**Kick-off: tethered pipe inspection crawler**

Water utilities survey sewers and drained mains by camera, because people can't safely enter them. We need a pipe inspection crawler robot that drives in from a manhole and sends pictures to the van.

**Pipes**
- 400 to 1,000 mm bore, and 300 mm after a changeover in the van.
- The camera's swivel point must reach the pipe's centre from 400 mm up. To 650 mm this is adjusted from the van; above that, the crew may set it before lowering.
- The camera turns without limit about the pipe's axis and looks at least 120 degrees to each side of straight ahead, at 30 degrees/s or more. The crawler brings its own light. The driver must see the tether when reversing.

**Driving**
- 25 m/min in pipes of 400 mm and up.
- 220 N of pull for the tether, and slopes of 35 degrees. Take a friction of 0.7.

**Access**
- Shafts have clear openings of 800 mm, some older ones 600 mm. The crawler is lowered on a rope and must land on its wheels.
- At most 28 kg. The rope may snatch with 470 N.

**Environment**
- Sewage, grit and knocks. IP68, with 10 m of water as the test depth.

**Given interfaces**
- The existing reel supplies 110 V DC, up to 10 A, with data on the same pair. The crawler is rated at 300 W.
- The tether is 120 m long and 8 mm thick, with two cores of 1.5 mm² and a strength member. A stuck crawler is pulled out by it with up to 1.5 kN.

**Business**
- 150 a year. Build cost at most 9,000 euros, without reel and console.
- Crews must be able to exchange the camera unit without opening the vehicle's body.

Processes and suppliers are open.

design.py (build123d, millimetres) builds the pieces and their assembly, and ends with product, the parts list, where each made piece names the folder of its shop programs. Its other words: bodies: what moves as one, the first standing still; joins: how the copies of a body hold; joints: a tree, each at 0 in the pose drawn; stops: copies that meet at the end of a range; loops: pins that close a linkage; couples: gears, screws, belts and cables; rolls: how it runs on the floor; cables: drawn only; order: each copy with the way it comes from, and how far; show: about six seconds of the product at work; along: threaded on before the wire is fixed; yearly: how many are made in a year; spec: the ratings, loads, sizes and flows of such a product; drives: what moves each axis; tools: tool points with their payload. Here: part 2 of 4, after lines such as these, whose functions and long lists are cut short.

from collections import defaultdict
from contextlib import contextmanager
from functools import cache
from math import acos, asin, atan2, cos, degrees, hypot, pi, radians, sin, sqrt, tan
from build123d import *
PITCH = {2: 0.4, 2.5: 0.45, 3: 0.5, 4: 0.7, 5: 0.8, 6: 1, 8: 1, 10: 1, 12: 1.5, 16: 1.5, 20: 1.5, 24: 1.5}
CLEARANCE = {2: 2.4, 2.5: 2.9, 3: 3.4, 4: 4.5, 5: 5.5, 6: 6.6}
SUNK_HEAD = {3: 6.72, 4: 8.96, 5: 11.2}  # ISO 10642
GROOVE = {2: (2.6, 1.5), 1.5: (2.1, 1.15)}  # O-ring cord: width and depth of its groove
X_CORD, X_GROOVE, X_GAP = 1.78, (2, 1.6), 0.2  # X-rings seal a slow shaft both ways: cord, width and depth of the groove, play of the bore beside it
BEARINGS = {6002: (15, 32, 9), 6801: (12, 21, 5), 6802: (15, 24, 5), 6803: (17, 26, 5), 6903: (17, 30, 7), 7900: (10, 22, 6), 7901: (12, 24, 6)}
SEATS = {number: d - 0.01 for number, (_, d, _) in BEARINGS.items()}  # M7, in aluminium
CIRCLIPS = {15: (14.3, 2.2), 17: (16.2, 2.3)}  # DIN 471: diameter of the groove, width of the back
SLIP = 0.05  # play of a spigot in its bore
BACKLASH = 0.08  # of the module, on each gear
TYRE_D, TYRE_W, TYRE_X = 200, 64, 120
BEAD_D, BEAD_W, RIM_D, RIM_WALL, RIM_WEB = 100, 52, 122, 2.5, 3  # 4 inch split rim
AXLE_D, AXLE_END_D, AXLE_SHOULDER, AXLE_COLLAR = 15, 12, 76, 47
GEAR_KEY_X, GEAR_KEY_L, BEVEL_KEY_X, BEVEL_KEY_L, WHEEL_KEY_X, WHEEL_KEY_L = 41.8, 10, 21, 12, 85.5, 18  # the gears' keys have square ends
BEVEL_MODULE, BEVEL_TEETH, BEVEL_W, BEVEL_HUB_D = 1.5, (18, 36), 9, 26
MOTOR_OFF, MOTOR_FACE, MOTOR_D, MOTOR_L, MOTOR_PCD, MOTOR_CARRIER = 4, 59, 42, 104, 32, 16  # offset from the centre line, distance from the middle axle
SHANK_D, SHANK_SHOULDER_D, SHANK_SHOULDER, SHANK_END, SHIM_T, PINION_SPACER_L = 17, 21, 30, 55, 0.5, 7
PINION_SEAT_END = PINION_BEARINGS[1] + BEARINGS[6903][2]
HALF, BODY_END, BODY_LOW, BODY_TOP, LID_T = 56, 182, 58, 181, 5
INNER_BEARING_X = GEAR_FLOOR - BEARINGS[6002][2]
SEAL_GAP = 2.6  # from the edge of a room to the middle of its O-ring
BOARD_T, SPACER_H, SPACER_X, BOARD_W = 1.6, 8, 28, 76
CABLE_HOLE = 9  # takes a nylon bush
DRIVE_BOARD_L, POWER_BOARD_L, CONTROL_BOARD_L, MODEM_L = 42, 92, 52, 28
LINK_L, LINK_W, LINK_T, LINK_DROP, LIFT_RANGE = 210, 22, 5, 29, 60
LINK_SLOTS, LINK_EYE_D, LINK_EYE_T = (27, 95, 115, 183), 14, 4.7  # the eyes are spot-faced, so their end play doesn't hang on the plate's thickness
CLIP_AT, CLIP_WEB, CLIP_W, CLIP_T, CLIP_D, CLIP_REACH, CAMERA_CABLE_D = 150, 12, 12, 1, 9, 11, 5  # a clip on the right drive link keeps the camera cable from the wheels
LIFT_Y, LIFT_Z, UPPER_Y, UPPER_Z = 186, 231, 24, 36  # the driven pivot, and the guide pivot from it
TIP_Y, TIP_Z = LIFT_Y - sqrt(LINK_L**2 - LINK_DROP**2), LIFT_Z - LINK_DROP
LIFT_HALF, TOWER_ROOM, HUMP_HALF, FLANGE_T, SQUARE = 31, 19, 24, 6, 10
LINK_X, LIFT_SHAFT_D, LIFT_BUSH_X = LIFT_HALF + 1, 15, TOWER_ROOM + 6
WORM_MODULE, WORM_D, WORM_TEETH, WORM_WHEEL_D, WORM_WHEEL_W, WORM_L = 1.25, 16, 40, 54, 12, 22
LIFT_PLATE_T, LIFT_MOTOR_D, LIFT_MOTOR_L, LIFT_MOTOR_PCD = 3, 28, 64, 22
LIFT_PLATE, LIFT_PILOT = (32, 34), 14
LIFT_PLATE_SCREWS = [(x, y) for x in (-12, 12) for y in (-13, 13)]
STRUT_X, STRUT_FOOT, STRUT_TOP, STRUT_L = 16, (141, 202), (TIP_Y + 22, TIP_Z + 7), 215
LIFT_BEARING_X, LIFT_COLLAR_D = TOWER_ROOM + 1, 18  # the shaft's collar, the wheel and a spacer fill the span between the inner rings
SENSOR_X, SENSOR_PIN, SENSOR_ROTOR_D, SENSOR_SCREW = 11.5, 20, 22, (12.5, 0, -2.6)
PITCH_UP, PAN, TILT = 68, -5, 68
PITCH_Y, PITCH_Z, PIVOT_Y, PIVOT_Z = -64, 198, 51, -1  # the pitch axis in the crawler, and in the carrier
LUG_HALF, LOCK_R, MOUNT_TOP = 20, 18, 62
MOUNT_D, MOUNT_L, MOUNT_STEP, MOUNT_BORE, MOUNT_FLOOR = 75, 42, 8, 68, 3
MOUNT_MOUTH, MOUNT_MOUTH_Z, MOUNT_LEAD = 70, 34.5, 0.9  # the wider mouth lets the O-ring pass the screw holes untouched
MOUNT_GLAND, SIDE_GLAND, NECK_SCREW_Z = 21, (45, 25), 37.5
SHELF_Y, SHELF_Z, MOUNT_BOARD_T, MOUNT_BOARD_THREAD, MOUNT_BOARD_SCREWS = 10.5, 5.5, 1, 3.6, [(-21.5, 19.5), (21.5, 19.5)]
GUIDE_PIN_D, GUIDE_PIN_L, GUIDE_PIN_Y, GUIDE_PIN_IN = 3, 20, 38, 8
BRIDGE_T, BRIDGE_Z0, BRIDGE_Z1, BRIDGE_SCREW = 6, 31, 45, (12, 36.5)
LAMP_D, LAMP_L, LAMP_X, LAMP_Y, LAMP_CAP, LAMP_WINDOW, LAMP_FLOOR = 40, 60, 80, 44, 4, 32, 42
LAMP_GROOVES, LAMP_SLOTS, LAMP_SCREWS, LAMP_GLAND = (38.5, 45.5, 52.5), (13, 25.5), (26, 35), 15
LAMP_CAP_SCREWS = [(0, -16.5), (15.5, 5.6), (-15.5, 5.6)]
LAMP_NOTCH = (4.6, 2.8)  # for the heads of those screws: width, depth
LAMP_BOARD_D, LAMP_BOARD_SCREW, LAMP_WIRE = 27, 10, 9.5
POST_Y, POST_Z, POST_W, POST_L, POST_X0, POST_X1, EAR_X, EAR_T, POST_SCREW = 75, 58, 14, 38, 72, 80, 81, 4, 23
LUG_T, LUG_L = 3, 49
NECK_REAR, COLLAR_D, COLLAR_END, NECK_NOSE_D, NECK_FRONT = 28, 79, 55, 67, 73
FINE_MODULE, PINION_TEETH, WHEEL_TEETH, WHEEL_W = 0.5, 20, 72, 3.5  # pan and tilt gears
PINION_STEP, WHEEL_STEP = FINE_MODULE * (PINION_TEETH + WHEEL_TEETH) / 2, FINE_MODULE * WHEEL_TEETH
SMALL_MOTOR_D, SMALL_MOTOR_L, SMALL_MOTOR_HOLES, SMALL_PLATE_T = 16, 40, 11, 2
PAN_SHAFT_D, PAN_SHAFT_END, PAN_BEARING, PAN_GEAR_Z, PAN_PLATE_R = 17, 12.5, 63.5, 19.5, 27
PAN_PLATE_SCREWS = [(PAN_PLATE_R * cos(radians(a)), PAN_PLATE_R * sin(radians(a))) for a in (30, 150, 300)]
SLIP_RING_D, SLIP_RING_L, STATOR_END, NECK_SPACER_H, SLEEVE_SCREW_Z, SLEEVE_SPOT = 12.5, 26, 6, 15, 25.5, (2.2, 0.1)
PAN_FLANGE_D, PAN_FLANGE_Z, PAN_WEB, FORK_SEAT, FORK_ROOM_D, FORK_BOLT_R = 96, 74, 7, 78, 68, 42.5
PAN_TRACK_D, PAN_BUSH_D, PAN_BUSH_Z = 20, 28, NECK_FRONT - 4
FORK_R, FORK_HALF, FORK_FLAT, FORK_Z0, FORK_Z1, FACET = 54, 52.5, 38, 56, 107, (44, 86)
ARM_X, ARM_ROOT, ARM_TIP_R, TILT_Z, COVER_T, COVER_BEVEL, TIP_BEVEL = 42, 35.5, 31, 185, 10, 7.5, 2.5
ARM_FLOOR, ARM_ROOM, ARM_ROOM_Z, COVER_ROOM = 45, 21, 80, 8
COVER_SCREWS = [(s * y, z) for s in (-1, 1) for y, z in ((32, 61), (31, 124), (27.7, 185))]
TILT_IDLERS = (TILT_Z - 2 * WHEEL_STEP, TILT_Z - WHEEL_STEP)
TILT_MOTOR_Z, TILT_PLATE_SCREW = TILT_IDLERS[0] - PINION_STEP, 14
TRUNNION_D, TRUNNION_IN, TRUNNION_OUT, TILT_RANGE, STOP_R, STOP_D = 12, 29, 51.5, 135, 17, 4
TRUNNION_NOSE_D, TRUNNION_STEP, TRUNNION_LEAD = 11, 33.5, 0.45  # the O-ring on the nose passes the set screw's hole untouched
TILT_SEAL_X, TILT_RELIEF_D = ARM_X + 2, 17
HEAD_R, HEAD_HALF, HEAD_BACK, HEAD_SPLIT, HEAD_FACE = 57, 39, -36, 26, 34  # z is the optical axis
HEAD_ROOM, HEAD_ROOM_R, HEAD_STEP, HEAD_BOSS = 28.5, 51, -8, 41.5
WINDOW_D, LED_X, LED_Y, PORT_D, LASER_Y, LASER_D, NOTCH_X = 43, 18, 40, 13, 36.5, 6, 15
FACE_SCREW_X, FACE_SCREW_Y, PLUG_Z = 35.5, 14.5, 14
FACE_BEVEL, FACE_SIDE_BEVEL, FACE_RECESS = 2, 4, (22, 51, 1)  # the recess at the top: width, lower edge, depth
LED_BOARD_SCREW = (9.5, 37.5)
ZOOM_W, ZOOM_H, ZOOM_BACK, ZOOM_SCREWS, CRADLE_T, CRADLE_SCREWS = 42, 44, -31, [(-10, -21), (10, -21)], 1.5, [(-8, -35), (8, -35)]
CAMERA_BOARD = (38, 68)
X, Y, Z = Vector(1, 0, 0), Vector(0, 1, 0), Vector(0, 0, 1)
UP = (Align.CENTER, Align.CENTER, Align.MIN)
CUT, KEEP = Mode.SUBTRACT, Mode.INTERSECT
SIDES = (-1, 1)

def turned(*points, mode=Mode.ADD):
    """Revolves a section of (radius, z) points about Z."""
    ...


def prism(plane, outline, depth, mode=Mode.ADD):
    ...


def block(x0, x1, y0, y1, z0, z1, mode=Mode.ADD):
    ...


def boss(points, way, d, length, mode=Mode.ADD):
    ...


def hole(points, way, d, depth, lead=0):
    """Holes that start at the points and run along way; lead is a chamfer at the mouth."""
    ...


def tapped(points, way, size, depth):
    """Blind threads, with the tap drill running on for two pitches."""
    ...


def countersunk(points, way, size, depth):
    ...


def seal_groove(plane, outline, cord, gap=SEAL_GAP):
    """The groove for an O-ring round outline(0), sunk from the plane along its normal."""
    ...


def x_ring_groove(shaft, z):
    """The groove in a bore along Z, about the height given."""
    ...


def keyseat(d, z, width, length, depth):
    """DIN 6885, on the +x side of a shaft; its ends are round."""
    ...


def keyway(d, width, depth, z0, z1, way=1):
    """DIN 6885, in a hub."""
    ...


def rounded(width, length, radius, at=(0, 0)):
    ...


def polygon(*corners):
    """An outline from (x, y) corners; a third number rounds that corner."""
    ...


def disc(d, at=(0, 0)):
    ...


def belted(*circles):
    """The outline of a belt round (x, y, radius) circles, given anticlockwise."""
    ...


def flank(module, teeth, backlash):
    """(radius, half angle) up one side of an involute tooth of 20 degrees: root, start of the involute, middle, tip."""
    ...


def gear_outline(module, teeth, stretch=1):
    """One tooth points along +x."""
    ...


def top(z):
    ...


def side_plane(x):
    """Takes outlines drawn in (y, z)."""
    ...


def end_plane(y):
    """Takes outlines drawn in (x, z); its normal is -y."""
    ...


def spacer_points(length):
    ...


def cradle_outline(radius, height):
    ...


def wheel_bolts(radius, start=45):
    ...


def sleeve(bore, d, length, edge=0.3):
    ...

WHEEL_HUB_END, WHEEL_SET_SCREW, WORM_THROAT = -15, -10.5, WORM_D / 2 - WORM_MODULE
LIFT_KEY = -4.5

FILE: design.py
def make_lift_shaft():
    end, collar = LINK_X + LINK_T - 0.2, LIFT_COLLAR_D / 2
    with BuildPart() as shaft:
        turned((0, -LINK_X), (7, -LINK_X), (7.5, 1 - LINK_X), (7.5, LINK_X - 1), (7, LINK_X), (0, LINK_X))
        turned((0, -LIFT_BEARING_X), (collar - 0.3, -LIFT_BEARING_X), (collar, 0.3 - LIFT_BEARING_X), (collar, WHEEL_HUB_END), (0, WHEEL_HUB_END))  # it centres the wheel over the worm
        prism(top(-end), rounded(SQUARE - 0.04, SQUARE - 0.04, 0.8), 2 * end)
        keyseat(15, LIFT_KEY, 5, 16, 3)
        for s in SIDES:
            tapped([(0, 0, s * end)], -s * Z, 5, 12)
    return shaft.part


LIFT_SPACER_L, LIFT_SPACER_HOLE = LIFT_BEARING_X - WORM_WHEEL_W / 2 - SLIP, SENSOR_X + SENSOR_SCREW[2] - WORM_WHEEL_W / 2


def make_lift_spacer():
    """From the worm wheel to the far bearing. It carries the sensor's rotor, whose set screw passes through it to the shaft."""
    with BuildPart() as spacer:
        sleeve(LIFT_SHAFT_D + SLIP, LIFT_COLLAR_D, LIFT_SPACER_L)
        hole([(LIFT_COLLAR_D / 2, 0, LIFT_SPACER_HOLE)], -X, CLEARANCE[2], 3)
    return spacer.part


def seal_bush(shaft, d, length, ring):
    """Bonded into its bore, which the compound seals; the groove takes an X-ring."""
    sleeve(shaft + X_GAP, d - SLIP, length)
    x_ring_groove(shaft, ring)


LIFT_BUSH_L, LIFT_RING_Z, LIFT_RELIEF = LIFT_HALF - LIFT_BUSH_X, 3.5, (20.5, 0.5)


def make_lift_seal_bush():
    with BuildPart() as bush:
        seal_bush(LIFT_SHAFT_D, BEARINGS[6802][1], LIFT_BUSH_L, LIFT_RING_Z)
        hole([(0, 0, 0)], Z, *LIFT_RELIEF)  # it touches the bearing's outer ring only
    return bush.part


def make_lift_motor_plate():
    with BuildPart() as plate:
        prism(top(0), rounded(*LIFT_PLATE, 3), LIFT_PLATE_T)
        hole([(0, 0, 0)], Z, LIFT_PILOT + 0.2, LIFT_PLATE_T)
        countersunk([(x, y, 0) for x, y in wheel_bolts(LIFT_MOTOR_PCD / 2, 0)], Z, 3, LIFT_PLATE_T)
        hole([(x, y, 0) for x, y in LIFT_PLATE_SCREWS], Z, CLEARANCE[3], LIFT_PLATE_T)
    return plate.part


def link_blank(slot_ends, eyes):
    """From its rear pivot along +x."""
    prism(top(0), belted((0, 0, LINK_W / 2), (LINK_L, 0, LINK_W / 2)), LINK_T)
    for start, end in zip(slot_ends[::2], slot_ends[1::2]):
        prism(top(0), belted((start, 0, 5), (end, 0, 5)), LINK_T, CUT)
    hole([(x, 0, 0) for x in eyes], Z, 10, LINK_T)  # flanged bush, H7
    hole([(x, 0, LINK_EYE_T) for x in eyes], Z, LINK_EYE_D, LINK_T)


def make_drive_link():
    with BuildPart() as link:
        link_blank(sorted([*LINK_SLOTS, CLIP_AT - CLIP_WEB, CLIP_AT + CLIP_WEB]), [LINK_L])
        block(-SQUARE / 2, SQUARE / 2, -SQUARE / 2, SQUARE / 2, 0, LINK_T, CUT)
        hole([(CLIP_AT, 0, 0)], Z, 5, LINK_T)  # cable clip, M5
    return link.part


def make_guide_link():
    with BuildPart() as link:
        link_blank(LINK_SLOTS, [0, LINK_L])
    return link.part


def lock_point(angle):
    """The lock screw's (y, z) with the camera pitched up by this angle."""
    return PITCH_Y + LOCK_R * sin(radians(angle)), PITCH_Z + LOCK_R * cos(radians(angle))


def make_lift_head():
    """A clevis for the camera carrier, drawn where it lies with the lift down."""
    upper, gap = (TIP_Y + UPPER_Y, TIP_Z + UPPER_Z), LUG_HALF + SLIP
    with BuildPart() as head:
        prism(side_plane(-LIFT_HALF), belted((PITCH_Y, PITCH_Z, 11), (TIP_Y, TIP_Z, 13), (*STRUT_TOP, 10), (*upper, 11), (*lock_point(0), 8)), 2 * LIFT_HALF)
        for middle in (TIP_Y - 38, TIP_Y + 36):
            prism(top(BODY_TOP), rounded(2 * gap, 60, 6.5, (0, middle)), 80, CUT)
        block(-gap, gap, PITCH_Y - 20, TIP_Y + 60, TIP_Z + 10, TIP_Z + 60, CUT)
        hole([(-LIFT_HALF, PITCH_Y, PITCH_Z)], X, 10, 2 * LIFT_HALF)  # flanged bushes, H7
        hole([(-LIFT_HALF, *upper)], X, 6, 2 * LIFT_HALF)
        for s in SIDES:
            tapped([(s * LIFT_HALF, TIP_Y, TIP_Z)], -s * X, 6, 12.5)
        hole([(LIFT_HALF, *STRUT_TOP)], -X, 5, LIFT_HALF)
        hole([(-LIFT_HALF, *STRUT_TOP)], X, 9, LIFT_HALF)  # lets the key reach the gas spring's screw
        hole([(-LIFT_HALF, TIP_Y - 2, TIP_Z + 23)], X, 12, 2 * LIFT_HALF)
        with BuildSketch(side_plane(LUG_HALF)):  # the slot's ends are the pitch stops
            with BuildLine() as arc:
                ThreePointArc(*[lock_point(a) for a in (0, PITCH_UP / 2, PITCH_UP)])
            SlotArc(arc.edge(), 6.2)
        extrude(amount=LIFT_HALF - LUG_HALF, dir=X, mode=CUT)
    return head.part


# Camera carrier and lamps
def make_neck_mount():
    r, bore = MOUNT_D / 2, MOUNT_BORE / 2
    with BuildPart() as mount:
        with BuildSketch() as outline:
            Circle(r)
            with Locations((0, MOUNT_TOP / 2)):
                Rectangle(2 * LUG_HALF, MOUNT_TOP)
            fillet([v for v in outline.vertices() if 1 < v.Y < r], 5.5)
        extrude(amount=MOUNT_L)
        with BuildPart(mode=Mode.PRIVATE) as heel:  # step and bevel of the rear end, which run out toward the top
            prism(top(0), cradle_outline(r - 1.2, 0), MOUNT_STEP)
            chamfer(heel.edges().group_by(Axis.Z)[0], 2.8)
            block(-MOUNT_D, MOUNT_D, -MOUNT_D, MOUNT_D, MOUNT_STEP, MOUNT_L)
        add(heel.part, mode=KEEP)
        with BuildSketch(side_plane(-LUG_HALF)) as lug:
            add(belted((PIVOT_Y, PIVOT_Z, 11), (PIVOT_Y + LOCK_R, PIVOT_Z, 8)))
            add(polygon((PIVOT_Y, 0), (MOUNT_TOP, 0), (MOUNT_TOP, MOUNT_L), (PIVOT_Y, MOUNT_L)))
            fillet(lug.vertices().sort_by_distance((MOUNT_TOP, 8, 0))[0], 3.5)
        extrude(amount=2 * LUG_HALF)
        hole([(0, 0, MOUNT_L)], -Z, MOUNT_MOUTH, MOUNT_L - MOUNT_MOUTH_Z, 0.5)
        hole([(0, 0, MOUNT_MOUTH_Z)], -Z, MOUNT_BORE, MOUNT_MOUTH_Z - SHELF_Z, MOUNT_LEAD)
        with BuildSketch(top(MOUNT_FLOOR)) as well:  # room for the neck board's plugs; the shelf beside it carries the mount board
            Circle(bore - 1)
            with Locations((0, SHELF_Y + bore)):
                Rectangle(MOUNT_BORE, MOUNT_BORE, mode=CUT)
            fillet([v for v in well.vertices() if abs(v.Y - SHELF_Y) < 0.1], 8.5)
        extrude(amount=SHELF_Z - MOUNT_FLOOR, mode=CUT)
        tapped([(x, y, SHELF_Z) for x, y in MOUNT_BOARD_SCREWS], -Z, 2, MOUNT_BOARD_THREAD)
        hole([(0, GUIDE_PIN_Y, MOUNT_L)], -Z, GUIDE_PIN_D, GUIDE_PIN_IN + 1)  # guide pin, H7
        for s in SIDES:
            tapped([(s * LUG_HALF, PIVOT_Y, PIVOT_Z)], -s * X, 6, 12.5)
            countersunk([(s * r, 0, NECK_SCREW_Z)], -s * X, 3, r - bore + 1)
            tapped([(s * BRIDGE_SCREW[0], MOUNT_TOP, BRIDGE_SCREW[1])], -Y, 5, 11.5)
            tapped([(s * LUG_HALF, *SIDE_GLAND)], -s * X, 8, 7)  # lamp glands, M8 x 1
        hole([(-LUG_HALF, *SIDE_GLAND)], X, 7, 2 * LUG_HALF)
        tapped([(LUG_HALF, PIVOT_Y + LOCK_R, PIVOT_Z)], -X, 6, 14)
        hole([(0, MOUNT_TOP, MOUNT_GLAND)], -Y, 12, 7)  # camera gland, M12 x 1.5
        hole([(0, MOUNT_TOP, MOUNT_GLAND)], -Y, 10.5, MOUNT_TOP - bore + 2)
    return mount.part


def make_lamp_bridge():
    end, inner, front = EAR_X + EAR_T, LAMP_X - 9, POST_Z + POST_W / 2
    half = [(end, LAMP_SCREWS[0] - 4.5, 2), (end, front), (inner - 3, front, 2), (inner - 3, BRIDGE_Z1, 6), (0, BRIDGE_Z1)]
    with BuildPart() as bridge:
        for s in SIDES:
            outline = polygon(*[(s * c[0], *c[1:]) for c in [(0, BRIDGE_Z0), (inner, BRIDGE_Z0, 6), (inner, LAMP_SCREWS[0] - 4.5, 2), *half]])
            prism(end_plane(MOUNT_TOP + BRIDGE_T), outline, BRIDGE_T)
            block(s * EAR_X, s * end, MOUNT_TOP, POST_Y + POST_W / 2, POST_Z - POST_W / 2, front)
            countersunk([(s * end, POST_Y, POST_Z)], -s * X, 4, EAR_T)
            hole([(s * BRIDGE_SCREW[0], MOUNT_TOP, BRIDGE_SCREW[1])], Y, CLEARANCE[5], BRIDGE_T)
            hole([(s * LAMP_X, MOUNT_TOP, z) for z in LAMP_SCREWS], Y, CLEARANCE[4], BRIDGE_T)
    return bridge.part


def make_lug_post():
    """About its boss: x along the neck, z outward from the centre plane."""
    r = POST_W / 2
    with BuildPart() as post:
        prism(top(POST_X0), belted((0, 0, r), (POST_L - r, 0, r)), POST_X1 - POST_X0)
        boss([(0, 0, POST_X0 - 4)], Z, POST_W, EAR_X - POST_X0 + 4)
        block(POST_SCREW - r, POST_L, -r, r, POST_X1 - LUG_T, POST_X1, CUT)
        hole([(0, 0, POST_X0 - 4)], Z, 4, EAR_X)
        hole([(POST_SCREW, 0, POST_X0)], Z, 4, POST_X1 - POST_X0)
    return post.part


def make_lug_plate():
    """An eye for light accessories; its heel stands against the post's shoulder."""
    r = POST_W / 2
    with BuildPart() as plate:
        prism(top(0), polygon((POST_SCREW - r + 0.1, -r), (LUG_L, -r, r - 1), (LUG_L, r, r - 1), (POST_SCREW - r + 0.1, r)), LUG_T)
        hole([(POST_SCREW, 0, 0)], Z, CLEARANCE[4], LUG_T)
        hole([(LUG_L - r + 0.5, 0, 0)], Z, 6.5, LUG_T)
    return plate.part


def make_lamp_housing():
    r, window, flat = LAMP_D / 2, LAMP_WINDOW / 2, MOUNT_TOP - LAMP_Y
    with BuildPart() as lamp:
        turned((0, 22), (13, 22), (13, LAMP_CAP + 0.6), (13.6, LAMP_CAP), (r, LAMP_CAP), (r, LAMP_L - 0.6), (r - 0.6, LAMP_L), (window + 0.8, LAMP_L), (window, LAMP_L - 0.8),
               (window, LAMP_L - 7), (14, LAMP_L - 7), (14, LAMP_FLOOR), (0, LAMP_FLOOR))
        for z in LAMP_GROOVES:
            turned((r - 1.4, z - 1), (r, z - 1), (r, z + 1), (r - 1.4, z + 1), mode=CUT)
        block(-r, r, flat, r, 0, LAMP_L, CUT)
        for z in LAMP_SLOTS:
            block(-r, r, -r, 2 - r, z - 2.25, z + 2.25, CUT)
        block(-2.5, 2.5, 0, r, LAMP_L - 1.5, LAMP_L, CUT)  # drain notch
        tapped([(0, flat, z) for z in LAMP_SCREWS], -Y, 4, 7.5)
        hole([(0, flat, LAMP_GLAND)], -Y, 8, 7)  # gland, M8 x 1
        tapped([(s * LAMP_BOARD_SCREW, 0, LAMP_FLOOR) for s in SIDES], -Z, 2.5, 5.5)
        hole([(0, -LAMP_WIRE, LAMP_FLOOR)], -Z, 4, 21)
        tapped([(x, y, LAMP_CAP) for x, y in LAMP_CAP_SCREWS], Z, 2, 4.5)
    return lamp.part


def make_lamp_cap():
    r, spigot, root = LAMP_D / 2 - 0.3, 13 - SLIP / 2, 13 - GROOVE[1.5][1]
    with BuildPart() as cap:
        turned((0, 0), (r - 1.5, 0), (r, 1.5), (r, LAMP_CAP), (spigot, LAMP_CAP), (spigot, 5.6), (root, 5.6), (root, 7.7), (spigot, 7.7), (spigot, 8.7), (spigot - 0.4, 9.5), (0, 9.5))
        for x, y in LAMP_CAP_SCREWS:
            hole([(x, y, 0)], Z, CLEARANCE[2], LAMP_CAP)
            with BuildSketch():  # the heads' pockets are open to the rim
                with Locations((x, y)):
                    with Locations(Rot(0, 0, degrees(atan2(y, x))) * Pos(LAMP_NOTCH[0] / 2, 0)):
                        SlotCenterToCenter(LAMP_NOTCH[0], LAMP_NOTCH[0])
            extrude(amount=LAMP_NOTCH[1], mode=CUT)
    return cap.part


# Neck and pan drive
NECK_POCKETS = [(PINION_STEP * cos(radians(a)), PINION_STEP * sin(radians(a))) for a in (270, 210, 330, 60, 120)]  # the motor's, and four that save weight
NECK_WIRE_WAY = PINION_STEP * cos(radians(240)), PINION_STEP * sin(radians(240))
NECK_RING_Z = NECK_REAR + 3.3
GUIDE_SLOT_W, GUIDE_SLOT_Y = GUIDE_PIN_D + 0.2, GUIDE_PIN_Y - GUIDE_PIN_D / 2 - 0.3


def make_neck():
    spigot, root, collar, nose, seat = MOUNT_BORE / 2 - SLIP / 2, MOUNT_BORE / 2 - GROOVE[2][1], COLLAR_D / 2, NECK_NOSE_D / 2, SEATS[6803] / 2
    land, bush = MOUNT_MOUTH / 2 - SLIP, PAN_BUSH_D / 2
    with BuildPart() as neck:
        turned((seat + 0.4, NECK_REAR), (spigot - 0.4, NECK_REAR), (spigot, NECK_REAR + 1), (spigot, NECK_RING_Z - 1.3), (root, NECK_RING_Z - 1.3), (root, NECK_RING_Z + 1.3),
               (spigot, NECK_RING_Z + 1.3), (spigot, MOUNT_MOUTH_Z - 0.3), (land, MOUNT_MOUTH_Z + 0.7), (land, MOUNT_L), (collar - 0.8, MOUNT_L), (collar, MOUNT_L + 0.8),
               (collar, COLLAR_END - 0.8), (collar - 0.8, COLLAR_END), (nose, COLLAR_END), (nose, NECK_FRONT - 1), (nose - 1, NECK_FRONT), (bush + 0.3, NECK_FRONT), (bush, NECK_FRONT - 0.6),
               (bush, PAN_BUSH_Z), (seat, PAN_BUSH_Z), (seat, PAN_BEARING), (11.5, PAN_BEARING), (11.5, NECK_REAR + 5), (seat, NECK_REAR + 5), (seat, NECK_REAR + 0.4))
        hole([(x, y, NECK_REAR) for x, y in NECK_POCKETS], Z, SMALL_MOTOR_D + 0.2, SMALL_MOTOR_L + 0.5)
        hole([(*NECK_WIRE_WAY, NECK_REAR)], Z, 12, SMALL_MOTOR_L + 0.5)  # the motor's lead comes back through the next pocket
        tapped([(x, y, NECK_REAR) for x, y in PAN_PLATE_SCREWS], Z, 3, 7)
        block(-GUIDE_SLOT_W / 2, GUIDE_SLOT_W / 2, GUIDE_SLOT_Y, collar, MOUNT_L, COLLAR_END, CUT)  # for the mount's guide pin
        for s in SIDES:
            tapped([(s * land, 0, NECK_SCREW_Z)], -s * X, 3, 8.5)
    return neck.part


PAN_BUSH_L = NECK_FRONT - PAN_BUSH_Z


def make_pan_seal_bush():
    with BuildPart() as bush:
        seal_bush(PAN_TRACK_D, PAN_BUSH_D, PAN_BUSH_L, PAN_BUSH_L / 2)
    return bush.part


def make_pan_shaft():
    r, track, flange, spigot, shoulder, web = PAN_SHAFT_D / 2, PAN_TRACK_D / 2, PAN_FLANGE_D / 2 - 0.3, FORK_ROOM_D / 2 - SLIP / 2, PAN_BEARING + 5, PAN_FLANGE_Z + PAN_WEB
    with BuildPart() as shaft:  # its end has a thread M17 x 1 for the clutch nut
        with BuildSketch(Plane.XZ):
            add(polygon((SLIP_RING_D / 2, PAN_SHAFT_END), (r - 0.6, PAN_SHAFT_END), (r, PAN_SHAFT_END + 0.6), (r, shoulder), (track - 0.4, shoulder), (track, shoulder + 1), (track, PAN_FLANGE_Z, 0.9),
                        (flange, PAN_FLANGE_Z), (flange, FORK_SEAT), (spigot, FORK_SEAT), (spigot, web - 0.5), (spigot - 0.5, web), (6, web), (5, web - 1), (5, PAN_SHAFT_END + SLIP_RING_L),
                        (SLIP_RING_D / 2, PAN_SHAFT_END + SLIP_RING_L)))
        revolve(axis=Axis.Z)
        countersunk([(x, y, PAN_FLANGE_Z) for x, y in wheel_bolts(FORK_BOLT_R)], Z, 3, FORK_SEAT - PAN_FLANGE_Z)
        hole([(r, 0, SLEEVE_SCREW_Z)], -X, *SLEEVE_SPOT)  # a drill's point, for the tip of the clutch sleeve's set screw
        with Locations(Plane(origin=(r - SLEEVE_SPOT[1], 0, SLEEVE_SCREW_Z), z_dir=-X)):
            Cone(SLEEVE_SPOT[0] / 2, 0, 0.3 * SLEEVE_SPOT[0], align=UP, mode=CUT)
    return shaft.part


def small_motor_seat(x, y):
    hole([(x, y, 0)], Z, 6.2, SMALL_PLATE_T)
    hole([(x + s * SMALL_MOTOR_HOLES / 2, y, 0) for s in SIDES], Z, 2.2, SMALL_PLATE_T)


def make_pan_motor_plate():
    with BuildPart() as plate:
        prism(top(0), disc(63) - disc(27), SMALL_PLATE_T)
        small_motor_seat(*NECK_POCKETS[0])
        hole([(x, y, 0) for x, y in PAN_PLATE_SCREWS], Z, CLEARANCE[3], SMALL_PLATE_T)
        hole([(x, y, 0) for x, y in NECK_POCKETS[1::2]], Z, CABLE_HOLE, SMALL_PLATE_T)
    return plate.part


def make_clutch_sleeve():
    bore, face = PAN_SHAFT_D / 2 + 0.02, PAN_GEAR_Z + WHEEL_W + 0.5
    with BuildPart() as ring:
        turned((bore + 0.3, face), (13, face), (13, NECK_REAR - 0.5), (9.9, NECK_REAR - 0.5), (9.9, NECK_REAR), (bore, NECK_REAR), (bore, face + 0.3))
        hole([(13, 0, SLEEVE_SCREW_Z)], -X, 2, 13)
    return ring.part


def fine_wheel(bore):
    prism(top(0), gear_outline(FINE_MODULE, WHEEL_TEETH), WHEEL_W)
    hole([(0, 0, 0)], Z, bore, WHEEL_W, 0.3)


def make_pan_gear():
    with BuildPart() as gear:
        fine_wheel(PAN_SHAFT_D + 0.03)
    return gear.part


def make_tilt_gear():
    with BuildPart() as gear:
        fine_wheel(8)
    return gear.part


def make_tilt_idler():
    with BuildPart() as gear:
        prism(top(0.4), gear_outline(FINE_MODULE, WHEEL_TEETH), WHEEL_W)
        boss([(0, 0, 0.1)], Z, 9, 0.3)
        hole([(0, 0, 0)], Z, 4, 4)
        hole([(x, y, 0) for x, y in wheel_bolts(10.5)], Z, 8, 4)
    return gear.part


PINION_W, PINION_HUB = 4.5, 4

def make_pinion():
    with BuildPart() as pinion:
        prism(top(0), gear_outline(FINE_MODULE, PINION_TEETH), PINION_W)
        boss([(0, 0, 0)], -Z, 8, PINION_HUB)
        hole([(0, 0, -PINION_HUB)], Z, 3, PINION_W + PINION_HUB)
        hole([(4, 0, -PINION_HUB / 2)], -X, 2, 4)
    return pinion.part


# Fork
def arm_outline(low):
    """In (y, z): straight as far as the base reaches, then tapered to the round tip."""
    root = Vector(ARM_ROOT, FORK_Z1)
    reach = Vector(0, TILT_Z) - root
    a = atan2(-reach.Y, -reach.X) + acos(ARM_TIP_R / reach.length)
    y, z = ARM_TIP_R * cos(a), TILT_Z + ARM_TIP_R * sin(a)
    with BuildSketch() as outline:
        with BuildLine():
            Polyline((-y, z), (-root.X, root.Y), (-root.X, low), (root.X, low), (root.X, root.Y), (y, z))
            ThreePointArc((y, z), (0, TILT_Z + ARM_TIP_R), (-y, z))
        make_face()
    return outline.sketch


def tip_outline():
    """The chamfer inside each arm's tip follows it; it flares, so that the chamfer runs out."""
    return belted((0, TILT_Z, ARM_TIP_R), (0, TILT_Z - 60, ARM_TIP_R + 11))


def arm_room(grow):
    r, low = ARM_ROOM + grow, ARM_ROOM_Z - grow
    return polygon((-r, low, 3.5 + grow), (r, low, 3.5 + grow), (r, TILT_Z), (-r, TILT_Z)) + disc(2 * r, (0, TILT_Z))


def arm_plane(side):
    """Looks into an arm from its cover."""
    return Plane(origin=(side * FORK_HALF, 0, 0), z_dir=-side * X, x_dir=-side * Y)


def fork_seal(grow):
    return disc(FORK_ROOM_D + 2 * grow)


FACET_WAY = Vector(0, FACET[1] - FORK_Z1, FACET[0] - FORK_R).normalized()  # into the upper facet
FACET_MIDDLE = Vector(0, (FACET[0] + FORK_R) / 2 - 1, (FACET[1] + FORK_Z1) / 2 + (FORK_Z1 - FACET[1]) / (FORK_R - FACET[0]))


def make_fork():
    with BuildPart() as fork:
        with BuildSketch(top(FORK_Z0)) as base:
            Circle(FORK_R)
            Rectangle(2 * FORK_HALF, 2 * FORK_R, mode=KEEP)
            Rectangle(2 * FORK_HALF, 2 * FORK_FLAT)
            fillet([v for v in base.vertices() if abs(abs(v.Y) - FORK_FLAT) < 0.1 and abs(v.X) < FORK_HALF - 1], 8.5)
        extrude(amount=TILT_Z + ARM_TIP_R + 1 - FORK_Z0)
        with BuildSketch(side_plane(-FORK_HALF)) as side:
            facet = [(2 * FORK_R - FACET[0], FORK_Z0), (2 * FORK_R - FACET[0], 2 * FACET[1] - FORK_Z1), (FACET[0], FORK_Z1)]
            Polygon(*facet, *[(-y, z) for y, z in reversed(facet)], align=None)
            add(arm_outline(FORK_Z0))
            fillet([v for v in side.vertices() if abs(abs(v.X) - ARM_ROOT) < 0.1 and abs(v.Y - FORK_Z1) < 0.1], 6.5)
        extrude(amount=2 * FORK_HALF, mode=KEEP)
        prism(end_plane(FORK_R), polygon((-ARM_X, FORK_Z1, 5.5), (ARM_X, FORK_Z1, 5.5), (ARM_X, 2 * TILT_Z), (-ARM_X, 2 * TILT_Z)), 2 * FORK_R, CUT)
        with BuildPart(mode=Mode.PRIVATE) as tips:
            for s in SIDES:
                prism(side_plane(s * ARM_X), tip_outline(), s * (FORK_HALF - ARM_X))
            chamfer([e for e in tips.edges() if abs(abs(e.center().X) - ARM_X) < 0.1], TIP_BEVEL)
        with BuildPart(mode=Mode.PRIVATE) as waste:
            block(-ARM_X - TIP_BEVEL, ARM_X + TIP_BEVEL, -FORK_R, FORK_R, TILT_Z - 40, TILT_Z + 40)
            add(tips.part, mode=CUT)
        add(waste.part, mode=CUT)
        hole([(0, 0, FORK_Z0)], Z, PAN_FLANGE_D, FORK_SEAT - FORK_Z0)
        hole([(0, 0, FORK_SEAT)], Z, FORK_ROOM_D, FORK_Z1 - 3 - FORK_SEAT, 0.5)
        seal_groove(top(FORK_SEAT), fork_seal, 1.5, 3)
        tapped([(x, y, FORK_SEAT) for x, y in wheel_bolts(FORK_BOLT_R)], Z, 3, 7)
        for s in SIDES:
            face, axis = s * FORK_HALF, (s * FORK_HALF, 0, TILT_Z)
            prism(arm_plane(s), arm_room(0) - belted((0, TILT_Z, 13.5), (0, TILT_Z - STOP_R, STOP_D)) - [disc(10, (0, z)) for z in TILT_IDLERS], FORK_HALF - ARM_FLOOR, CUT)
            seal_groove(arm_plane(s), arm_room, 1.5, 2.2)
            hole([axis], -s * X, SEATS[6801], FORK_HALF - TRUNNION_OUT + 5, 0.5)  # bearing 6801, M7
            hole([axis], -s * X, TILT_RELIEF_D, FORK_HALF - TRUNNION_OUT + 5.5)
            hole([axis], -s * X, TRUNNION_D + X_GAP, FORK_HALF - ARM_X)
            hole([(s * (TILT_SEAL_X + X_GROOVE[0] / 2), 0, TILT_Z)], -s * X, TRUNNION_D + 2 * X_GROOVE[1], X_GROOVE[0])  # X-ring
            hole([(s * ARM_FLOOR, 0, TILT_MOTOR_Z)], -s * X, SMALL_MOTOR_D + 0.2, 14)
            tapped([(face, 0, z) for z in TILT_IDLERS], -s * X, 3, 6.8)
            tapped([(face, y, z) for y, z in COVER_SCREWS], -s * X, 3, 6)
        tapped([(ARM_FLOOR, s * TILT_PLATE_SCREW, TILT_MOTOR_Z) for s in SIDES], -X, 3, 7)
        hole([(-FORK_HALF, 0, TILT_Z - STOP_R)], X, STOP_D, FORK_HALF - ARM_X)  # stop pin, H7
        tapped([FACET_MIDDLE], FACET_WAY, 8, 9.5)  # fill valve, M8 x 1
        hole([FACET_MIDDLE], FACET_WAY, 3, 19)
    return fork.part


COVER_SEAT = 3.5  # under its screws' heads


def make_arm_cover():
    """Drawn in the fork's (y, z); z runs outward from the seam."""
    with BuildPart() as cover:
        prism(top(0), arm_outline(FORK_Z0 - 2 * COVER_BEVEL), COVER_T)
        chamfer(cover.edges().group_by(Axis.Z)[-1], COVER_BEVEL)
        block(-FORK_R, FORK_R, 0, FORK_Z0, 0, COVER_T, CUT)
        prism(top(0), arm_room(0), COVER_ROOM, CUT)
        prism(top(0), rounded(2 * ARM_ROOM, 14, 3.5, (0, FORK_Z0 + 11)), COVER_ROOM, CUT)
        hole([(y, z, 0) for y, z in COVER_SCREWS], Z, CLEARANCE[3], COVER_SEAT)
        hole([(y, z, COVER_SEAT) for y, z in COVER_SCREWS], Z, 6.5, COVER_T)
    return cover.part


def make_tilt_motor_plate():
    with BuildPart() as plate:
        prism(top(0), rounded(2 * TILT_PLATE_SCREW + 9, 14, 3), SMALL_PLATE_T)
        small_motor_seat(0, 0)
        hole([(s * TILT_PLATE_SCREW, 0, 0) for s in SIDES], Z, CLEARANCE[3], SMALL_PLATE_T)
    return plate.part


TRUNNION_RING, TRUNNION_FLAT, TILT_CLUTCH = TRUNNION_IN + 2.2, 5.2, TRUNNION_OUT + 1


def make_trunnion(driven):
    """z is the distance from the centre plane; the flat for the set screw looks along +x."""
    r, nose, root = TRUNNION_D / 2, TRUNNION_NOSE_D / 2 - SLIP / 2, TRUNNION_NOSE_D / 2 - GROOVE[1.5][1]
    stud = [(3.98, TILT_CLUTCH), (3.98, 57.1), (4, 57.1), (4, 59.6), (3.5, 60.1), (0, 60.1), (0, TRUNNION_IN)]  # thread M8 x 0.75 for the clutch nut
    bore = [(4.5, TILT_CLUTCH), (3, TILT_CLUTCH - 1.5), (3, TRUNNION_IN)]
    with BuildPart() as trunnion:
        turned((nose - 0.3, TRUNNION_IN), (nose, TRUNNION_IN + 0.6), (nose, TRUNNION_RING - 1.05), (root, TRUNNION_RING - 1.05), (root, TRUNNION_RING + 1.05), (nose, TRUNNION_RING + 1.05),
               (nose, TRUNNION_STEP - 0.3), (r, TRUNNION_STEP + 0.7), (r, TRUNNION_OUT), (7.4, TRUNNION_OUT), (7.4, TILT_CLUTCH), *(stud if driven else bore))
        block(TRUNNION_FLAT, r, -r, r, FACE_SCREW_X - 2.2, FACE_SCREW_X + 2.2, CUT)
    return trunnion.part


def make_drive_trunnion():
    return make_trunnion(driven=True)


def make_wire_trunnion():
    return make_trunnion(driven=False)


# Head
def head_room(grow):
    with BuildSketch() as outline:
        Circle(HEAD_ROOM_R + grow)
        Rectangle(2 * (HEAD_ROOM + grow), 3 * HEAD_R, mode=KEEP)
        fillet(outline.vertices(), 5.5 + grow)
    return outline.sketch


FACE_SCREWS = [(s * FACE_SCREW_X, t * FACE_SCREW_Y) for s in SIDES for t in SIDES]
PLUG_SEAT = HEAD_R - 0.6


def head_blank():
    with BuildSketch(Plane.XZ) as section:
        with BuildLine():
            Polyline((HEAD_R - 30, HEAD_BACK), (0, HEAD_BACK), (0, HEAD_SPLIT), (HEAD_R, HEAD_SPLIT), (HEAD_R, HEAD_BACK + 30))
            RadiusArc((HEAD_R, HEAD_BACK + 30), (HEAD_R - 30, HEAD_BACK), 30)
        make_face()
    revolve(section.sketch, Axis.Z)


def make_head_shell():
    blocked = radians(180 - TILT_RANGE) - asin(STOP_D / 2 / STOP_R)  # half of the sector that meets the stop pin
    with BuildPart() as shell:
        head_blank()
        block(-HEAD_HALF, HEAD_HALF, -HEAD_R, HEAD_R, HEAD_BACK, HEAD_SPLIT, KEEP)
        with BuildSketch(side_plane(-HEAD_BOSS)) as hub:
            Circle(STOP_R + 2.5)
            Polygon((0, 0), (30 * tan(blocked), 30), (-30 * tan(blocked), 30), align=None, mode=KEEP)
            Circle(11)
            fillet([v for v in hub.vertices() if abs(hypot(v.X, v.Y) - 11) < 0.1 and v.Y > 1], 3.2)
        extrude(amount=2 * HEAD_BOSS)
        prism(top(HEAD_STEP), head_room(0), HEAD_SPLIT - HEAD_STEP, CUT)
        prism(top(HEAD_BACK + 4), rounded(ZOOM_W + 8, ZOOM_H + 11, 5.5), HEAD_SPLIT, CUT)
        prism(top(HEAD_STEP - 14), rounded(36, 30, 5.5, (0, 28)), 14, CUT)
        seal_groove(Plane(origin=(0, 0, HEAD_SPLIT), z_dir=-Z, x_dir=X), head_room, 1.5, 2.2)
        for s in SIDES:
            hole([(s * HEAD_BOSS, 0, 0)], -s * X, TRUNNION_D, HEAD_BOSS - TRUNNION_STEP, 0.5)  # trunnion, H7
            hole([(s * TRUNNION_STEP, 0, 0)], -s * X, TRUNNION_NOSE_D, TRUNNION_STEP, TRUNNION_LEAD)
        tapped([(x, y, HEAD_SPLIT) for x, y in FACE_SCREWS], -Z, 3, 6.5)
        hole([(s * FACE_SCREW_X, 0, HEAD_SPLIT) for s in SIDES], -Z, 3, HEAD_SPLIT)  # set screws of the trunnions
        hole([(s * FACE_SCREW_X, 0, HEAD_SPLIT) for s in SIDES], -Z, 4.5, 11)
        tapped([(x, y, HEAD_STEP) for x, y in CRADLE_SCREWS], -Z, 3, 5.5)
        hole([(0, PLUG_SEAT, PLUG_Z)], Y, 14, 2)
        hole([(0, PLUG_SEAT, PLUG_Z)], -Y, 8, 7)  # purge plug, M8 x 1
        for s in SIDES:
            block(s * NOTCH_X - 1.5, s * NOTCH_X + 1.5, HEAD_R - 3.2, HEAD_R, HEAD_BACK, HEAD_SPLIT, CUT)
    return shell.part


LED_POINTS = [(s * LED_X, t * LED_Y) for s in SIDES for t in SIDES]


def make_face_plate():
    thick = HEAD_FACE - HEAD_SPLIT
    with BuildPart() as plate:
        with BuildSketch(top(HEAD_SPLIT)):
            Circle(HEAD_R)
            Rectangle(2 * HEAD_HALF, 2 * HEAD_R, mode=KEEP)
        extrude(amount=thick)
        chamfer(plate.edges().group_by(Axis.Z)[-1], FACE_BEVEL)
        side = [(HEAD_HALF, HEAD_SPLIT), (HEAD_HALF, HEAD_FACE - FACE_SIDE_BEVEL), (HEAD_HALF - FACE_SIDE_BEVEL, HEAD_FACE)]
        prism(end_plane(HEAD_R + 1), polygon(*side, *[(-x, z) for x, z in reversed(side)]), 2 * HEAD_R + 2, KEEP)
        wide, low, deep = FACE_RECESS
        prism(top(HEAD_FACE), rounded(wide, 20, 2.2, (0, low + 10)), -deep, CUT)
        hole([(s * NOTCH_X, HEAD_R - 1.5, HEAD_SPLIT) for s in SIDES], Z, 3.4, thick)
        hole([(0, 0, HEAD_FACE)], -Z, WINDOW_D + 0.2, 3.2)
        hole([(0, 0, HEAD_FACE)], -Z, WINDOW_D - 5, thick)
        hole([(x, y, HEAD_FACE) for x, y in LED_POINTS], -Z, PORT_D + 0.2, 2.2)
        hole([(x, y, HEAD_FACE) for x, y in LED_POINTS], -Z, 10, thick)
        hole([(0, s * LASER_Y, HEAD_FACE) for s in SIDES], -Z, LASER_D + 0.1, thick)
        hole([(x, y, HEAD_FACE) for x, y in FACE_SCREWS], -Z, CLEARANCE[3], thick)
        hole([(x, y, HEAD_FACE) for x, y in FACE_SCREWS], -Z, 8, 3.2)
        tapped([(s * LED_BOARD_SCREW[0], t * LED_BOARD_SCREW[1], HEAD_SPLIT) for s in SIDES for t in SIDES], Z, 2.5, 5.2)
    return plate.part


CRADLE_W, CRADLE_FOOT, CRADLE_LEG = 32, 20, 21


def make_zoom_cradle():
    """Its foot stands on the shell's step; its leg reaches back under the zoom block."""
    y, z, t = -ZOOM_H / 2, HEAD_STEP + CRADLE_T, CRADLE_T
    with BuildPart() as cradle:
        prism(side_plane(-CRADLE_W / 2), polygon((y, z, 2 * t), (y - CRADLE_FOOT, z), (y - CRADLE_FOOT, z - t), (y - t, z - t, t), (y - t, z - CRADLE_LEG), (y, z - CRADLE_LEG)), CRADLE_W)
        hole([(x, b, z) for x, b in CRADLE_SCREWS], -Z, CLEARANCE[3], t)
        hole([(x, y, w) for x, w in ZOOM_SCREWS], -Y, CLEARANCE[2], t)
    return cradle.part


# Circuit boards, bare
def board(outline, holes, d=3.2, thick=BOARD_T):
    prism(top(0), outline, thick)
    hole([(x, y, 0) for x, y in holes], Z, d, thick)


def make_deck_board(length):
    with BuildPart() as pcb:
        board(rounded(BOARD_W, length, 2), spacer_points(length))
    return pcb.part


def make_drive_board():
    return make_deck_board(DRIVE_BOARD_L)


def make_power_board():
    return make_deck_board(POWER_BOARD_L)


def make_control_board():
    return make_deck_board(CONTROL_BOARD_L)


def make_camera_board():
    with BuildPart() as pcb:
        board(rounded(*CAMERA_BOARD, 2), [(0, s * WHEEL_STEP / 2) for s in SIDES])
    return pcb.part


def make_neck_board():
    """Seen from the neck's rear. Its pads meet the spring contacts in the neck mount, and it keeps the slip ring's stator from turning."""
    with BuildPart() as pcb:
        board(polygon((-28, 18, 4), (-28, -12, 6), (-17, -28, 4), (14, -28, 4), (14, 0, 3), (28, 8, 3), (28, 18, 4)), [(-x, y) for x, y in PAN_PLATE_SCREWS])
        hole([(0, 0, 0)], Z, 5.1, BOARD_T)
    return pcb.part


def make_mount_board():
    """It lies on the neck mount's shelf. Its sockets stand under the glands, outside the neck board's edge and the pan gear."""
    with BuildPart() as pcb:
        with BuildSketch() as outline:
            Circle(MOUNT_BORE / 2 - 0.5)
            with Locations((0, SHELF_Y - MOUNT_BORE / 2)):
                Rectangle(MOUNT_BORE, MOUNT_BORE, mode=CUT)
            fillet(outline.vertices(), 1)
        board(outline.sketch, MOUNT_BOARD_SCREWS, 2.2, MOUNT_BOARD_T)
    return pcb.part


def make_led_board():
    """About the optical axis."""
    with BuildPart() as pcb:
        board(polygon((-26, 26), (26, 26), (26, 41), (19, 46), (-19, 46), (-26, 41)), [(s * LED_BOARD_SCREW[0], LED_BOARD_SCREW[1]) for s in SIDES], 2.7)
        hole([(0, LASER_Y, 0)], Z, LASER_D + 0.6, BOARD_T)
    return pcb.part


def make_lamp_board():
    with BuildPart() as pcb:
        board(disc(LAMP_BOARD_D), [(s * LAMP_BOARD_SCREW, 0) for s in SIDES], 2.7)
        hole([(0, -LAMP_WIRE, 0)], Z, 3.5, BOARD_T)
    return pcb.part


# Standard parts
HEADS = {2: (3.8, 0, 1.5), 2.5: (4.5, 0, 2), 3: (5.5, 5.7, 2.5), 4: (7, 7.6, 3), 5: (8.5, 9.5, 4), 6: (10, 10.5, 5)}  # cap head, button head, key of the cap head


def hexagon(flats, z, height, mode=Mode.ADD):
    with BuildSketch() as outline:
        RegularPolygon(flats / 2, 6, major_radius=False)
    prism(top(z), outline.sketch, height, mode)


def make_screw(kind, size, length):
    r, tip, (cap, button, key) = size / 2, 0.6 * PITCH[size], HEADS[size]
    with BuildPart() as screw:
        turned((0, -length), (r - tip, -length), (r, tip - length), (r, 0), (0, 0))
        if kind == "cap":
            turned((0, 0), (cap / 2, 0), (cap / 2, 0.9 * size), (cap / 2 - 0.1 * size, size), (0, size))
            hexagon(key, 0.45 * size, size, CUT)
        elif kind == "button":
            high = 0.55 * size
            turned((0, 0), (button / 2, 0), (button / 2, 0.15 * high), (0.45 * button, 0.45 * high), (0.35 * button, 0.8 * high), (0.24 * button, high), (0, high))
            hexagon(0.62 * size, 0.35 * high, size, CUT)
        elif kind == "sunk":
            turned((0, r - SUNK_HEAD[size] / 2), (r, r - SUNK_HEAD[size] / 2), (SUNK_HEAD[size] / 2, 0), (0, 0))
            hexagon(0.62 * size, -0.42 * size, size, CUT)
        else:
            hexagon(0.48 * size, -0.48 * size, size, CUT)
    return screw.part


def make_shoulder_screw(d, length, size, thread, head, high):
    """ISO 7379; the shoulder's end seats on z = 0."""
    r, seat = size / 2, length + 0.15
    with BuildPart() as screw:
        turned((0, -thread), (r - 0.5, -thread), (r, 0.5 - thread), (r, 0), (d / 2 - 0.02, 0), (d / 2 - 0.02, seat), (head / 2, seat), (head / 2, seat + high - 0.4), (head / 2 - 0.4, seat + high), (0, seat + high))
        hexagon(d / 2, seat + 0.45 * high, high, CUT)
    return screw.part


def make_ring(bore, d, thick):
    """A washer, bush or window that stands on z = 0."""
    with BuildPart() as ring:
        turned((bore / 2, 0), (d / 2, 0), (d / 2, thick), (bore / 2, thick))
    return ring.part


def make_nut(size, flats, high):
    with BuildPart() as nut:
        hexagon(flats, 0, high)
        turned((size / 2, 0), (flats / 2, 0), (0.58 * flats, 0.045 * flats), (0.58 * flats, high - 0.045 * flats), (flats / 2, high), (size / 2, high), mode=KEEP)
    return nut.part


def make_rim_nut():
    """ISO 7040, M5."""
    with BuildPart() as nut:
        add(make_nut(5, 8, 4.7))
        turned((2.5, 4.7), (3.75, 4.7), (3.75, 5.6), (3.2, 6.2), (2.5, 6.2))
    return nut.part


def make_lock_nut():
    """KM 3, M17 x 1."""
    with BuildPart() as nut:
        turned((8.5, 0), (12, 0), (14, 1.2), (14, 5), (8.5, 5))
        with PolarLocations(14, 4):
            Box(4, 4, 10, mode=CUT)
    return nut.part


def make_disc_spring(bore, d, thick, high):
    """As fitted, its outer edge on z = 0."""
    with BuildPart() as spring:
        turned((d / 2, 0), (d / 2, thick), (bore / 2, high), (bore / 2, high - thick))
    return spring.part


def make_dowel(d, length):
    with BuildPart() as pin:
        turned((0, 0), (0.4 * d, 0), (d / 2, 0.1 * d), (d / 2, length - 0.1 * d), (0.4 * d, length), (0, length))
    return pin.part


def make_key(width, length):
    """DIN 6885 A; it stands on x = 0 and lies along z."""
    with BuildPart() as key:
        with BuildSketch(Plane.YZ):
            SlotOverall(length - 0.04, width - 0.02, rotation=90)
        extrude(amount=width)
    return key.part


PARALLEL_KEY_SQUARE_B = 5  # width
PARALLEL_KEY_SQUARE_H = 5  # height
PARALLEL_KEY_SQUARE_L = BEVEL_KEY_L  # length
PARALLEL_KEY_SQUARE_CHAMFER = 0.3  # chamfer of all edges


def make_parallel_key_square_key():
    with BuildPart() as key:
        Box(PARALLEL_KEY_SQUARE_L, PARALLEL_KEY_SQUARE_B, PARALLEL_KEY_SQUARE_H, align=(Align.CENTER, Align.CENTER, Align.MIN))
        chamfer(key.edges(), PARALLEL_KEY_SQUARE_CHAMFER)
    return key.part


def make_gear_key():
    """DIN 6885 B; it stands on z = 0 and lies along x."""
    with BuildPart() as key:
        Box(GEAR_KEY_L, PARALLEL_KEY_SQUARE_B, PARALLEL_KEY_SQUARE_H, align=UP)
        chamfer(key.edges(), PARALLEL_KEY_SQUARE_CHAMFER)
    return key.part


def make_circlip(shaft):
    """DIN 471, 1 thick."""
    groove, back = CIRCLIPS[shaft]
    r = groove / 2
    with BuildPart() as clip:
        with BuildSketch():
            with Locations((0, 0.4)):
                Circle(r + back - 0.4)
            with Locations((-3.3, -r - 1.05), (3.3, -r - 1.05)):
                Circle(2)
                Circle(0.85, mode=CUT)
            Circle(r, mode=CUT)
            with Locations((0, -r - 2)):
                Rectangle(3.3, 8, mode=CUT)
        extrude(amount=1)
    return clip.part


def make_bearing_ring(number, outer):
    bore, d, wide = BEARINGS[number]
    split = (bore + 0.32 * (d - bore)) / 2
    with BuildPart() as ring:
        if outer:
            turned((split + 0.28, 0), (d / 2 - 0.3, 0), (d / 2, 0.3), (d / 2, wide - 0.3), (d / 2 - 0.3, wide), (split + 0.28, wide))
        else:
            turned((bore / 2 + 0.3, 0), (split, 0), (split, wide), (bore / 2 + 0.3, wide), (bore / 2, wide - 0.3), (bore / 2, 0.3))
    return ring.part


def make_lip_seal(shaft, d, wide):
    """Its closed side lies on z = 0."""
    r, high = shaft / 2, (d - shaft) / 2
    section = [(0.93, 0), (1, 0.1), (1, 0.9), (0.93, 1), (0.74, 1), (0.72, 0.3), (0.42, 0.3), (0.42, 0.9), (0.25, 0.95), (0, 0.72), (0.22, 0.28), (0.24, 0)]
    with BuildPart() as seal:
        turned(*[(r + a * high, b * wide) for a, b in section])
    return seal.part


def make_o_ring(bore, cord):
    with BuildPart() as ring:
        Torus((bore + cord) / 2, cord / 2)
    return ring.part


def make_x_ring(shaft):
    """As it lies in its groove, about z = 0: four lobes round a core."""
    lobe = 0.4 * X_CORD
    with BuildPart() as ring:
        with BuildSketch(Plane.XZ):
            with Locations((shaft / 2 + X_GROOVE[1] / 2, 0)):
                Rectangle(0.7 * X_CORD, 0.7 * X_CORD)
                with GridLocations(X_CORD - lobe, X_CORD - lobe, 2, 2):
                    Circle(lobe / 2)
        revolve(axis=Axis.Z)
    return ring.part


def make_cover_seal(outline, cord, gap=SEAL_GAP):
    """An O-ring as it lies in its groove, under the plane that the groove is sunk from."""
    path = Pos(0, 0, GROOVE[cord][1] - cord / 2) * outline(gap).face().outer_wire()
    with BuildPart() as ring:
        sweep(Plane(origin=path @ 0, z_dir=path % 0) * disc(cord), path=path)
    return ring.part


def make_flanged_bush(length):
    with BuildPart() as bush:
        turned((4.02, 1), (7.5, 1), (7.5, 0), (5.04, 0), (5.04, 1.8 - length), (4.7, 1 - length), (4.02, 1 - length))
    return bush.part


def make_cable_bush():
    r = CABLE_HOLE / 2 + 0.04
    with BuildPart() as bush:
        turned((4.1, 0.8), (5.4, 0.8), (5.4, 0), (r, 0), (r, -5.4), (r - 0.3, -6), (3.8, -6), (3.8, 0.5))
    return bush.part


def make_cable_clip():
    """DIN 3016; its tab lies on z = 0 about the screw, and the cable runs along x."""
    with BuildPart() as clip:
        prism(top(0), disc(CLIP_W), CLIP_T)
        block(-CLIP_W / 2, CLIP_W / 2, 0, CLIP_REACH, 0, CLIP_T)
        loop_end = [(-CLIP_W / 2, CLIP_REACH, CLIP_D / 2)]
        boss(loop_end, X, CLIP_D, CLIP_W)
        hole(loop_end, X, CAMERA_CABLE_D, CLIP_W)
        hole([(0, 0, 0)], Z, 5.3, CLIP_T)
    return clip.part


def make_spacer(length):
    """Hexagon spacer M3 with a stud."""
    with BuildPart() as spacer:
        hexagon(5.5, 0, length)
        boss([(0, 0, 0)], -Z, 3, 6)
        hole([(0, 0, length)], -Z, 3, 6)
    return spacer.part


def make_gland(size, flats, high, cable):
    with BuildPart() as gland:
        turned((0, -5.5), (size / 2, -5.5), (size / 2, 0), (0.4 * flats, 0), (0.4 * flats, 0.75 * high), (flats / 2, 0.75 * high), (0.46 * flats, 0.9 * high), (0.32 * flats, high), (0, high))
        hexagon(flats, 0, 0.24 * high)
        hexagon(flats, 0.36 * high, 0.39 * high)
        hole([(0, 0, high)], -Z, cable + 0.1, high + 5.5)
    return gland.part


def make_fill_valve():
    with BuildPart() as valve:
        turned((0, -7), (4, -7), (4, 0), (5.2, 0), (5.2, 8), (4.2, 9), (0, 9))
        hexagon(12, 0, 3)
        hole([(0, 0, -7)], Z, 3, 10)
    return valve.part


def make_purge_plug():
    with BuildPart() as plug:
        turned((0, -4.5), (4, -4.5), (4, 0), (6.6, 0), (6.6, 1.3), (6.3, 1.6), (0, 1.6))
        hexagon(4, -1.4, 3, CUT)
    return plug.part


# Bought units
def make_bevel_gear(teeth, other, bore, hub, back):
    """Straight teeth; its apex is the origin."""
    cone, pitch = atan2(teeth, other), BEVEL_MODULE * teeth / 2
    reach, crown = pitch / sin(cone), pitch / cos(cone)
    toe = 1 - BEVEL_W / reach
    side = flank(BEVEL_MODULE, teeth / cos(cone), 2 * BACKLASH * BEVEL_MODULE)
    spots = [side[0], *[(crown + h * BEVEL_MODULE, a) for h, a in tooth_heights(side, crown)]]
    heel = lambda r, a: Vector(r * cos(a) * cos(cone), r * sin(a), reach / cos(cone) - r * cos(a) * sin(cone))
    section = [heel(spots[0][0] - 0.6, -spots[0][1]), *[heel(r, -a) for r, a in spots], *[heel(r, a) for r, a in reversed(spots)], heel(spots[0][0] - 0.6, spots[0][1])]
    tooth = Solid.make_loft([Wire.make_polygon([p * k for p in section]) for k in (toe + 0.004, 0.996)], ruled=True)
    root, rim = heel(side[0][0], 0), heel(side[0][0] - 2, 0)
    with BuildPart() as gear:
        turned((bore / 2, root.Z * toe), (root.X * toe, root.Z * toe), (root.X, root.Z), (rim.X, rim.Z), (min(hub / 2, rim.X - 0.2), rim.Z), (hub / 2, rim.Z + 1), (hub / 2, back), (bore / 2, back))
        with PolarLocations(0, teeth):
            add(tooth)
    return gear.part


def tooth_heights(side, crown):
    return [((r - crown) / BEVEL_MODULE, a) for r, a in side[1:] if r > side[0][0]]


def make_bevel_wheel():
    with BuildPart() as wheel:
        back = INNER_BEARING_X - MOTOR_OFF - 0.5
        add(make_bevel_gear(*reversed(BEVEL_TEETH), AXLE_D, BEVEL_HUB_D, back))
        prism(top(back), disc(20) - disc(AXLE_D), 0.5)  # it touches the bearing's inner ring only
        keyway(AXLE_D, 5, 2.3, 0, INNER_BEARING_X)
    return wheel.part


def make_bevel_pinion():
    r = (SHANK_D + 0.01) / 2  # k6, in the inner rings
    with BuildPart() as pinion:
        add(make_bevel_gear(*BEVEL_TEETH, 10, SHANK_SHOULDER_D, SHANK_SHOULDER))
        turned((5, SHANK_SHOULDER), (r, SHANK_SHOULDER), (r, SHANK_END - 0.5), (r - 0.5, SHANK_END), (5.3, SHANK_END), (5, SHANK_END - 0.3))
        prism(top(PINION_SEAT_END + SHIM_T), disc(SHANK_SHOULDER_D) - disc(CIRCLIPS[SHANK_D][0]), 1.1, CUT)  # circlip DIN 471 17 x 1
        keyway(10, 3, 1.4, 0, SHANK_END, -1)
    return pinion.part


def make_gear_motor(d, length, gearhead, pilot, shaft, holes, size, deep, carrier=0):
    """Gearhead, motor and encoder cap; the front face lies on z = 0. carrier: the planet carrier's flange, behind the output bearing."""
    r, cap = d / 2, length - 0.2 * d
    with BuildPart() as motor:
        turned((shaft / 2 + 0.1, -deep), (shaft / 2 + 0.1, pilot[1]), (pilot[0] / 2, pilot[1]), (pilot[0] / 2, 0), (r - 0.3, 0), (r, -0.3), (r, -gearhead), (r - 0.4, -gearhead), (r - 0.4, -gearhead - 0.6),
               (r - 0.1, -gearhead - 0.6), (r - 0.1, -cap), (0.9 * r, -cap), (0.9 * r, -length), (0, -length), (0, -deep))
        hole([(x, y, 0) for x, y in holes], -Z, size, deep)
        if carrier:
            hole([(0, 0, -deep)], Z, carrier + 0.4, 2.2)
    return motor.part


def make_motor_shaft(d, length, deep, flat, carrier=0):
    """The flat looks along +x; a shaft without one has a keyseat."""
    with BuildPart() as shaft:
        turned((0, 0.1 - deep), (d / 2, 0.1 - deep), (d / 2, length - 0.3), (d / 2 - 0.3, length), (0, length))
        if carrier:
            boss([(0, 0, 0.1 - deep)], Z, carrier, 2)
        if flat:
            block(d / 2 - 0.5, d, -d, d, length - flat, length, CUT)
        else:
            keyseat(d, 17, 3, 14, 1.8)
    return shaft.part


def make_tyre():
    r, bead, half, crown = TYRE_D / 2, BEAD_D / 2, TYRE_W / 2, 24
    with BuildPart() as tyre:
        with BuildSketch(Plane.XZ):
            add(polygon((bead, -BEAD_W / 2), (RIM_D / 2 + 1, -BEAD_W / 2), (RIM_D / 2 + 7, -half, 5), (r, -half, crown), (r, half, crown), (RIM_D / 2 + 7, half, 5), (RIM_D / 2 + 1, BEAD_W / 2), (bead, BEAD_W / 2)))
            add(tyre_room(0, bead - 1), mode=CUT)
            for z in (-13.5, -4.5, 4.5, 13.5):
                with Locations((r, z)):
                    Rectangle(4.4 if abs(z) < 10 else 5.6, 2, mode=CUT)
        revolve(axis=Axis.Z)
        for s in SIDES:  # the shoulder blocks, staggered
            with PolarLocations(0, 32, 2.8 * s):
                with Locations(Location((r - crown + crown * cos(radians(42)), 0, s * (half - crown + crown * sin(radians(42)))), (0, -42 * s, 0))):
                    Box(6.4, 3.4, 24, mode=CUT)
        boss([(90 * cos(radians(a)), 90 * sin(radians(a)), 25) for a in (k * 360 / 32 + 8.4 for k in range(32))], Z, 1, 10)  # moulding whiskers
    return tyre.part


def tyre_room(wall, low):
    r, half = TYRE_D / 2 - 6 - wall, TYRE_W / 2 - 5 - wall
    return polygon((low, 8 - half), (RIM_D / 2 + 2, 8 - half), (RIM_D / 2 + 9, -half), (r, -half, 19 - wall), (r, half, 19 - wall), (RIM_D / 2 + 9, half), (RIM_D / 2 + 2, half - 8), (low, half - 8))
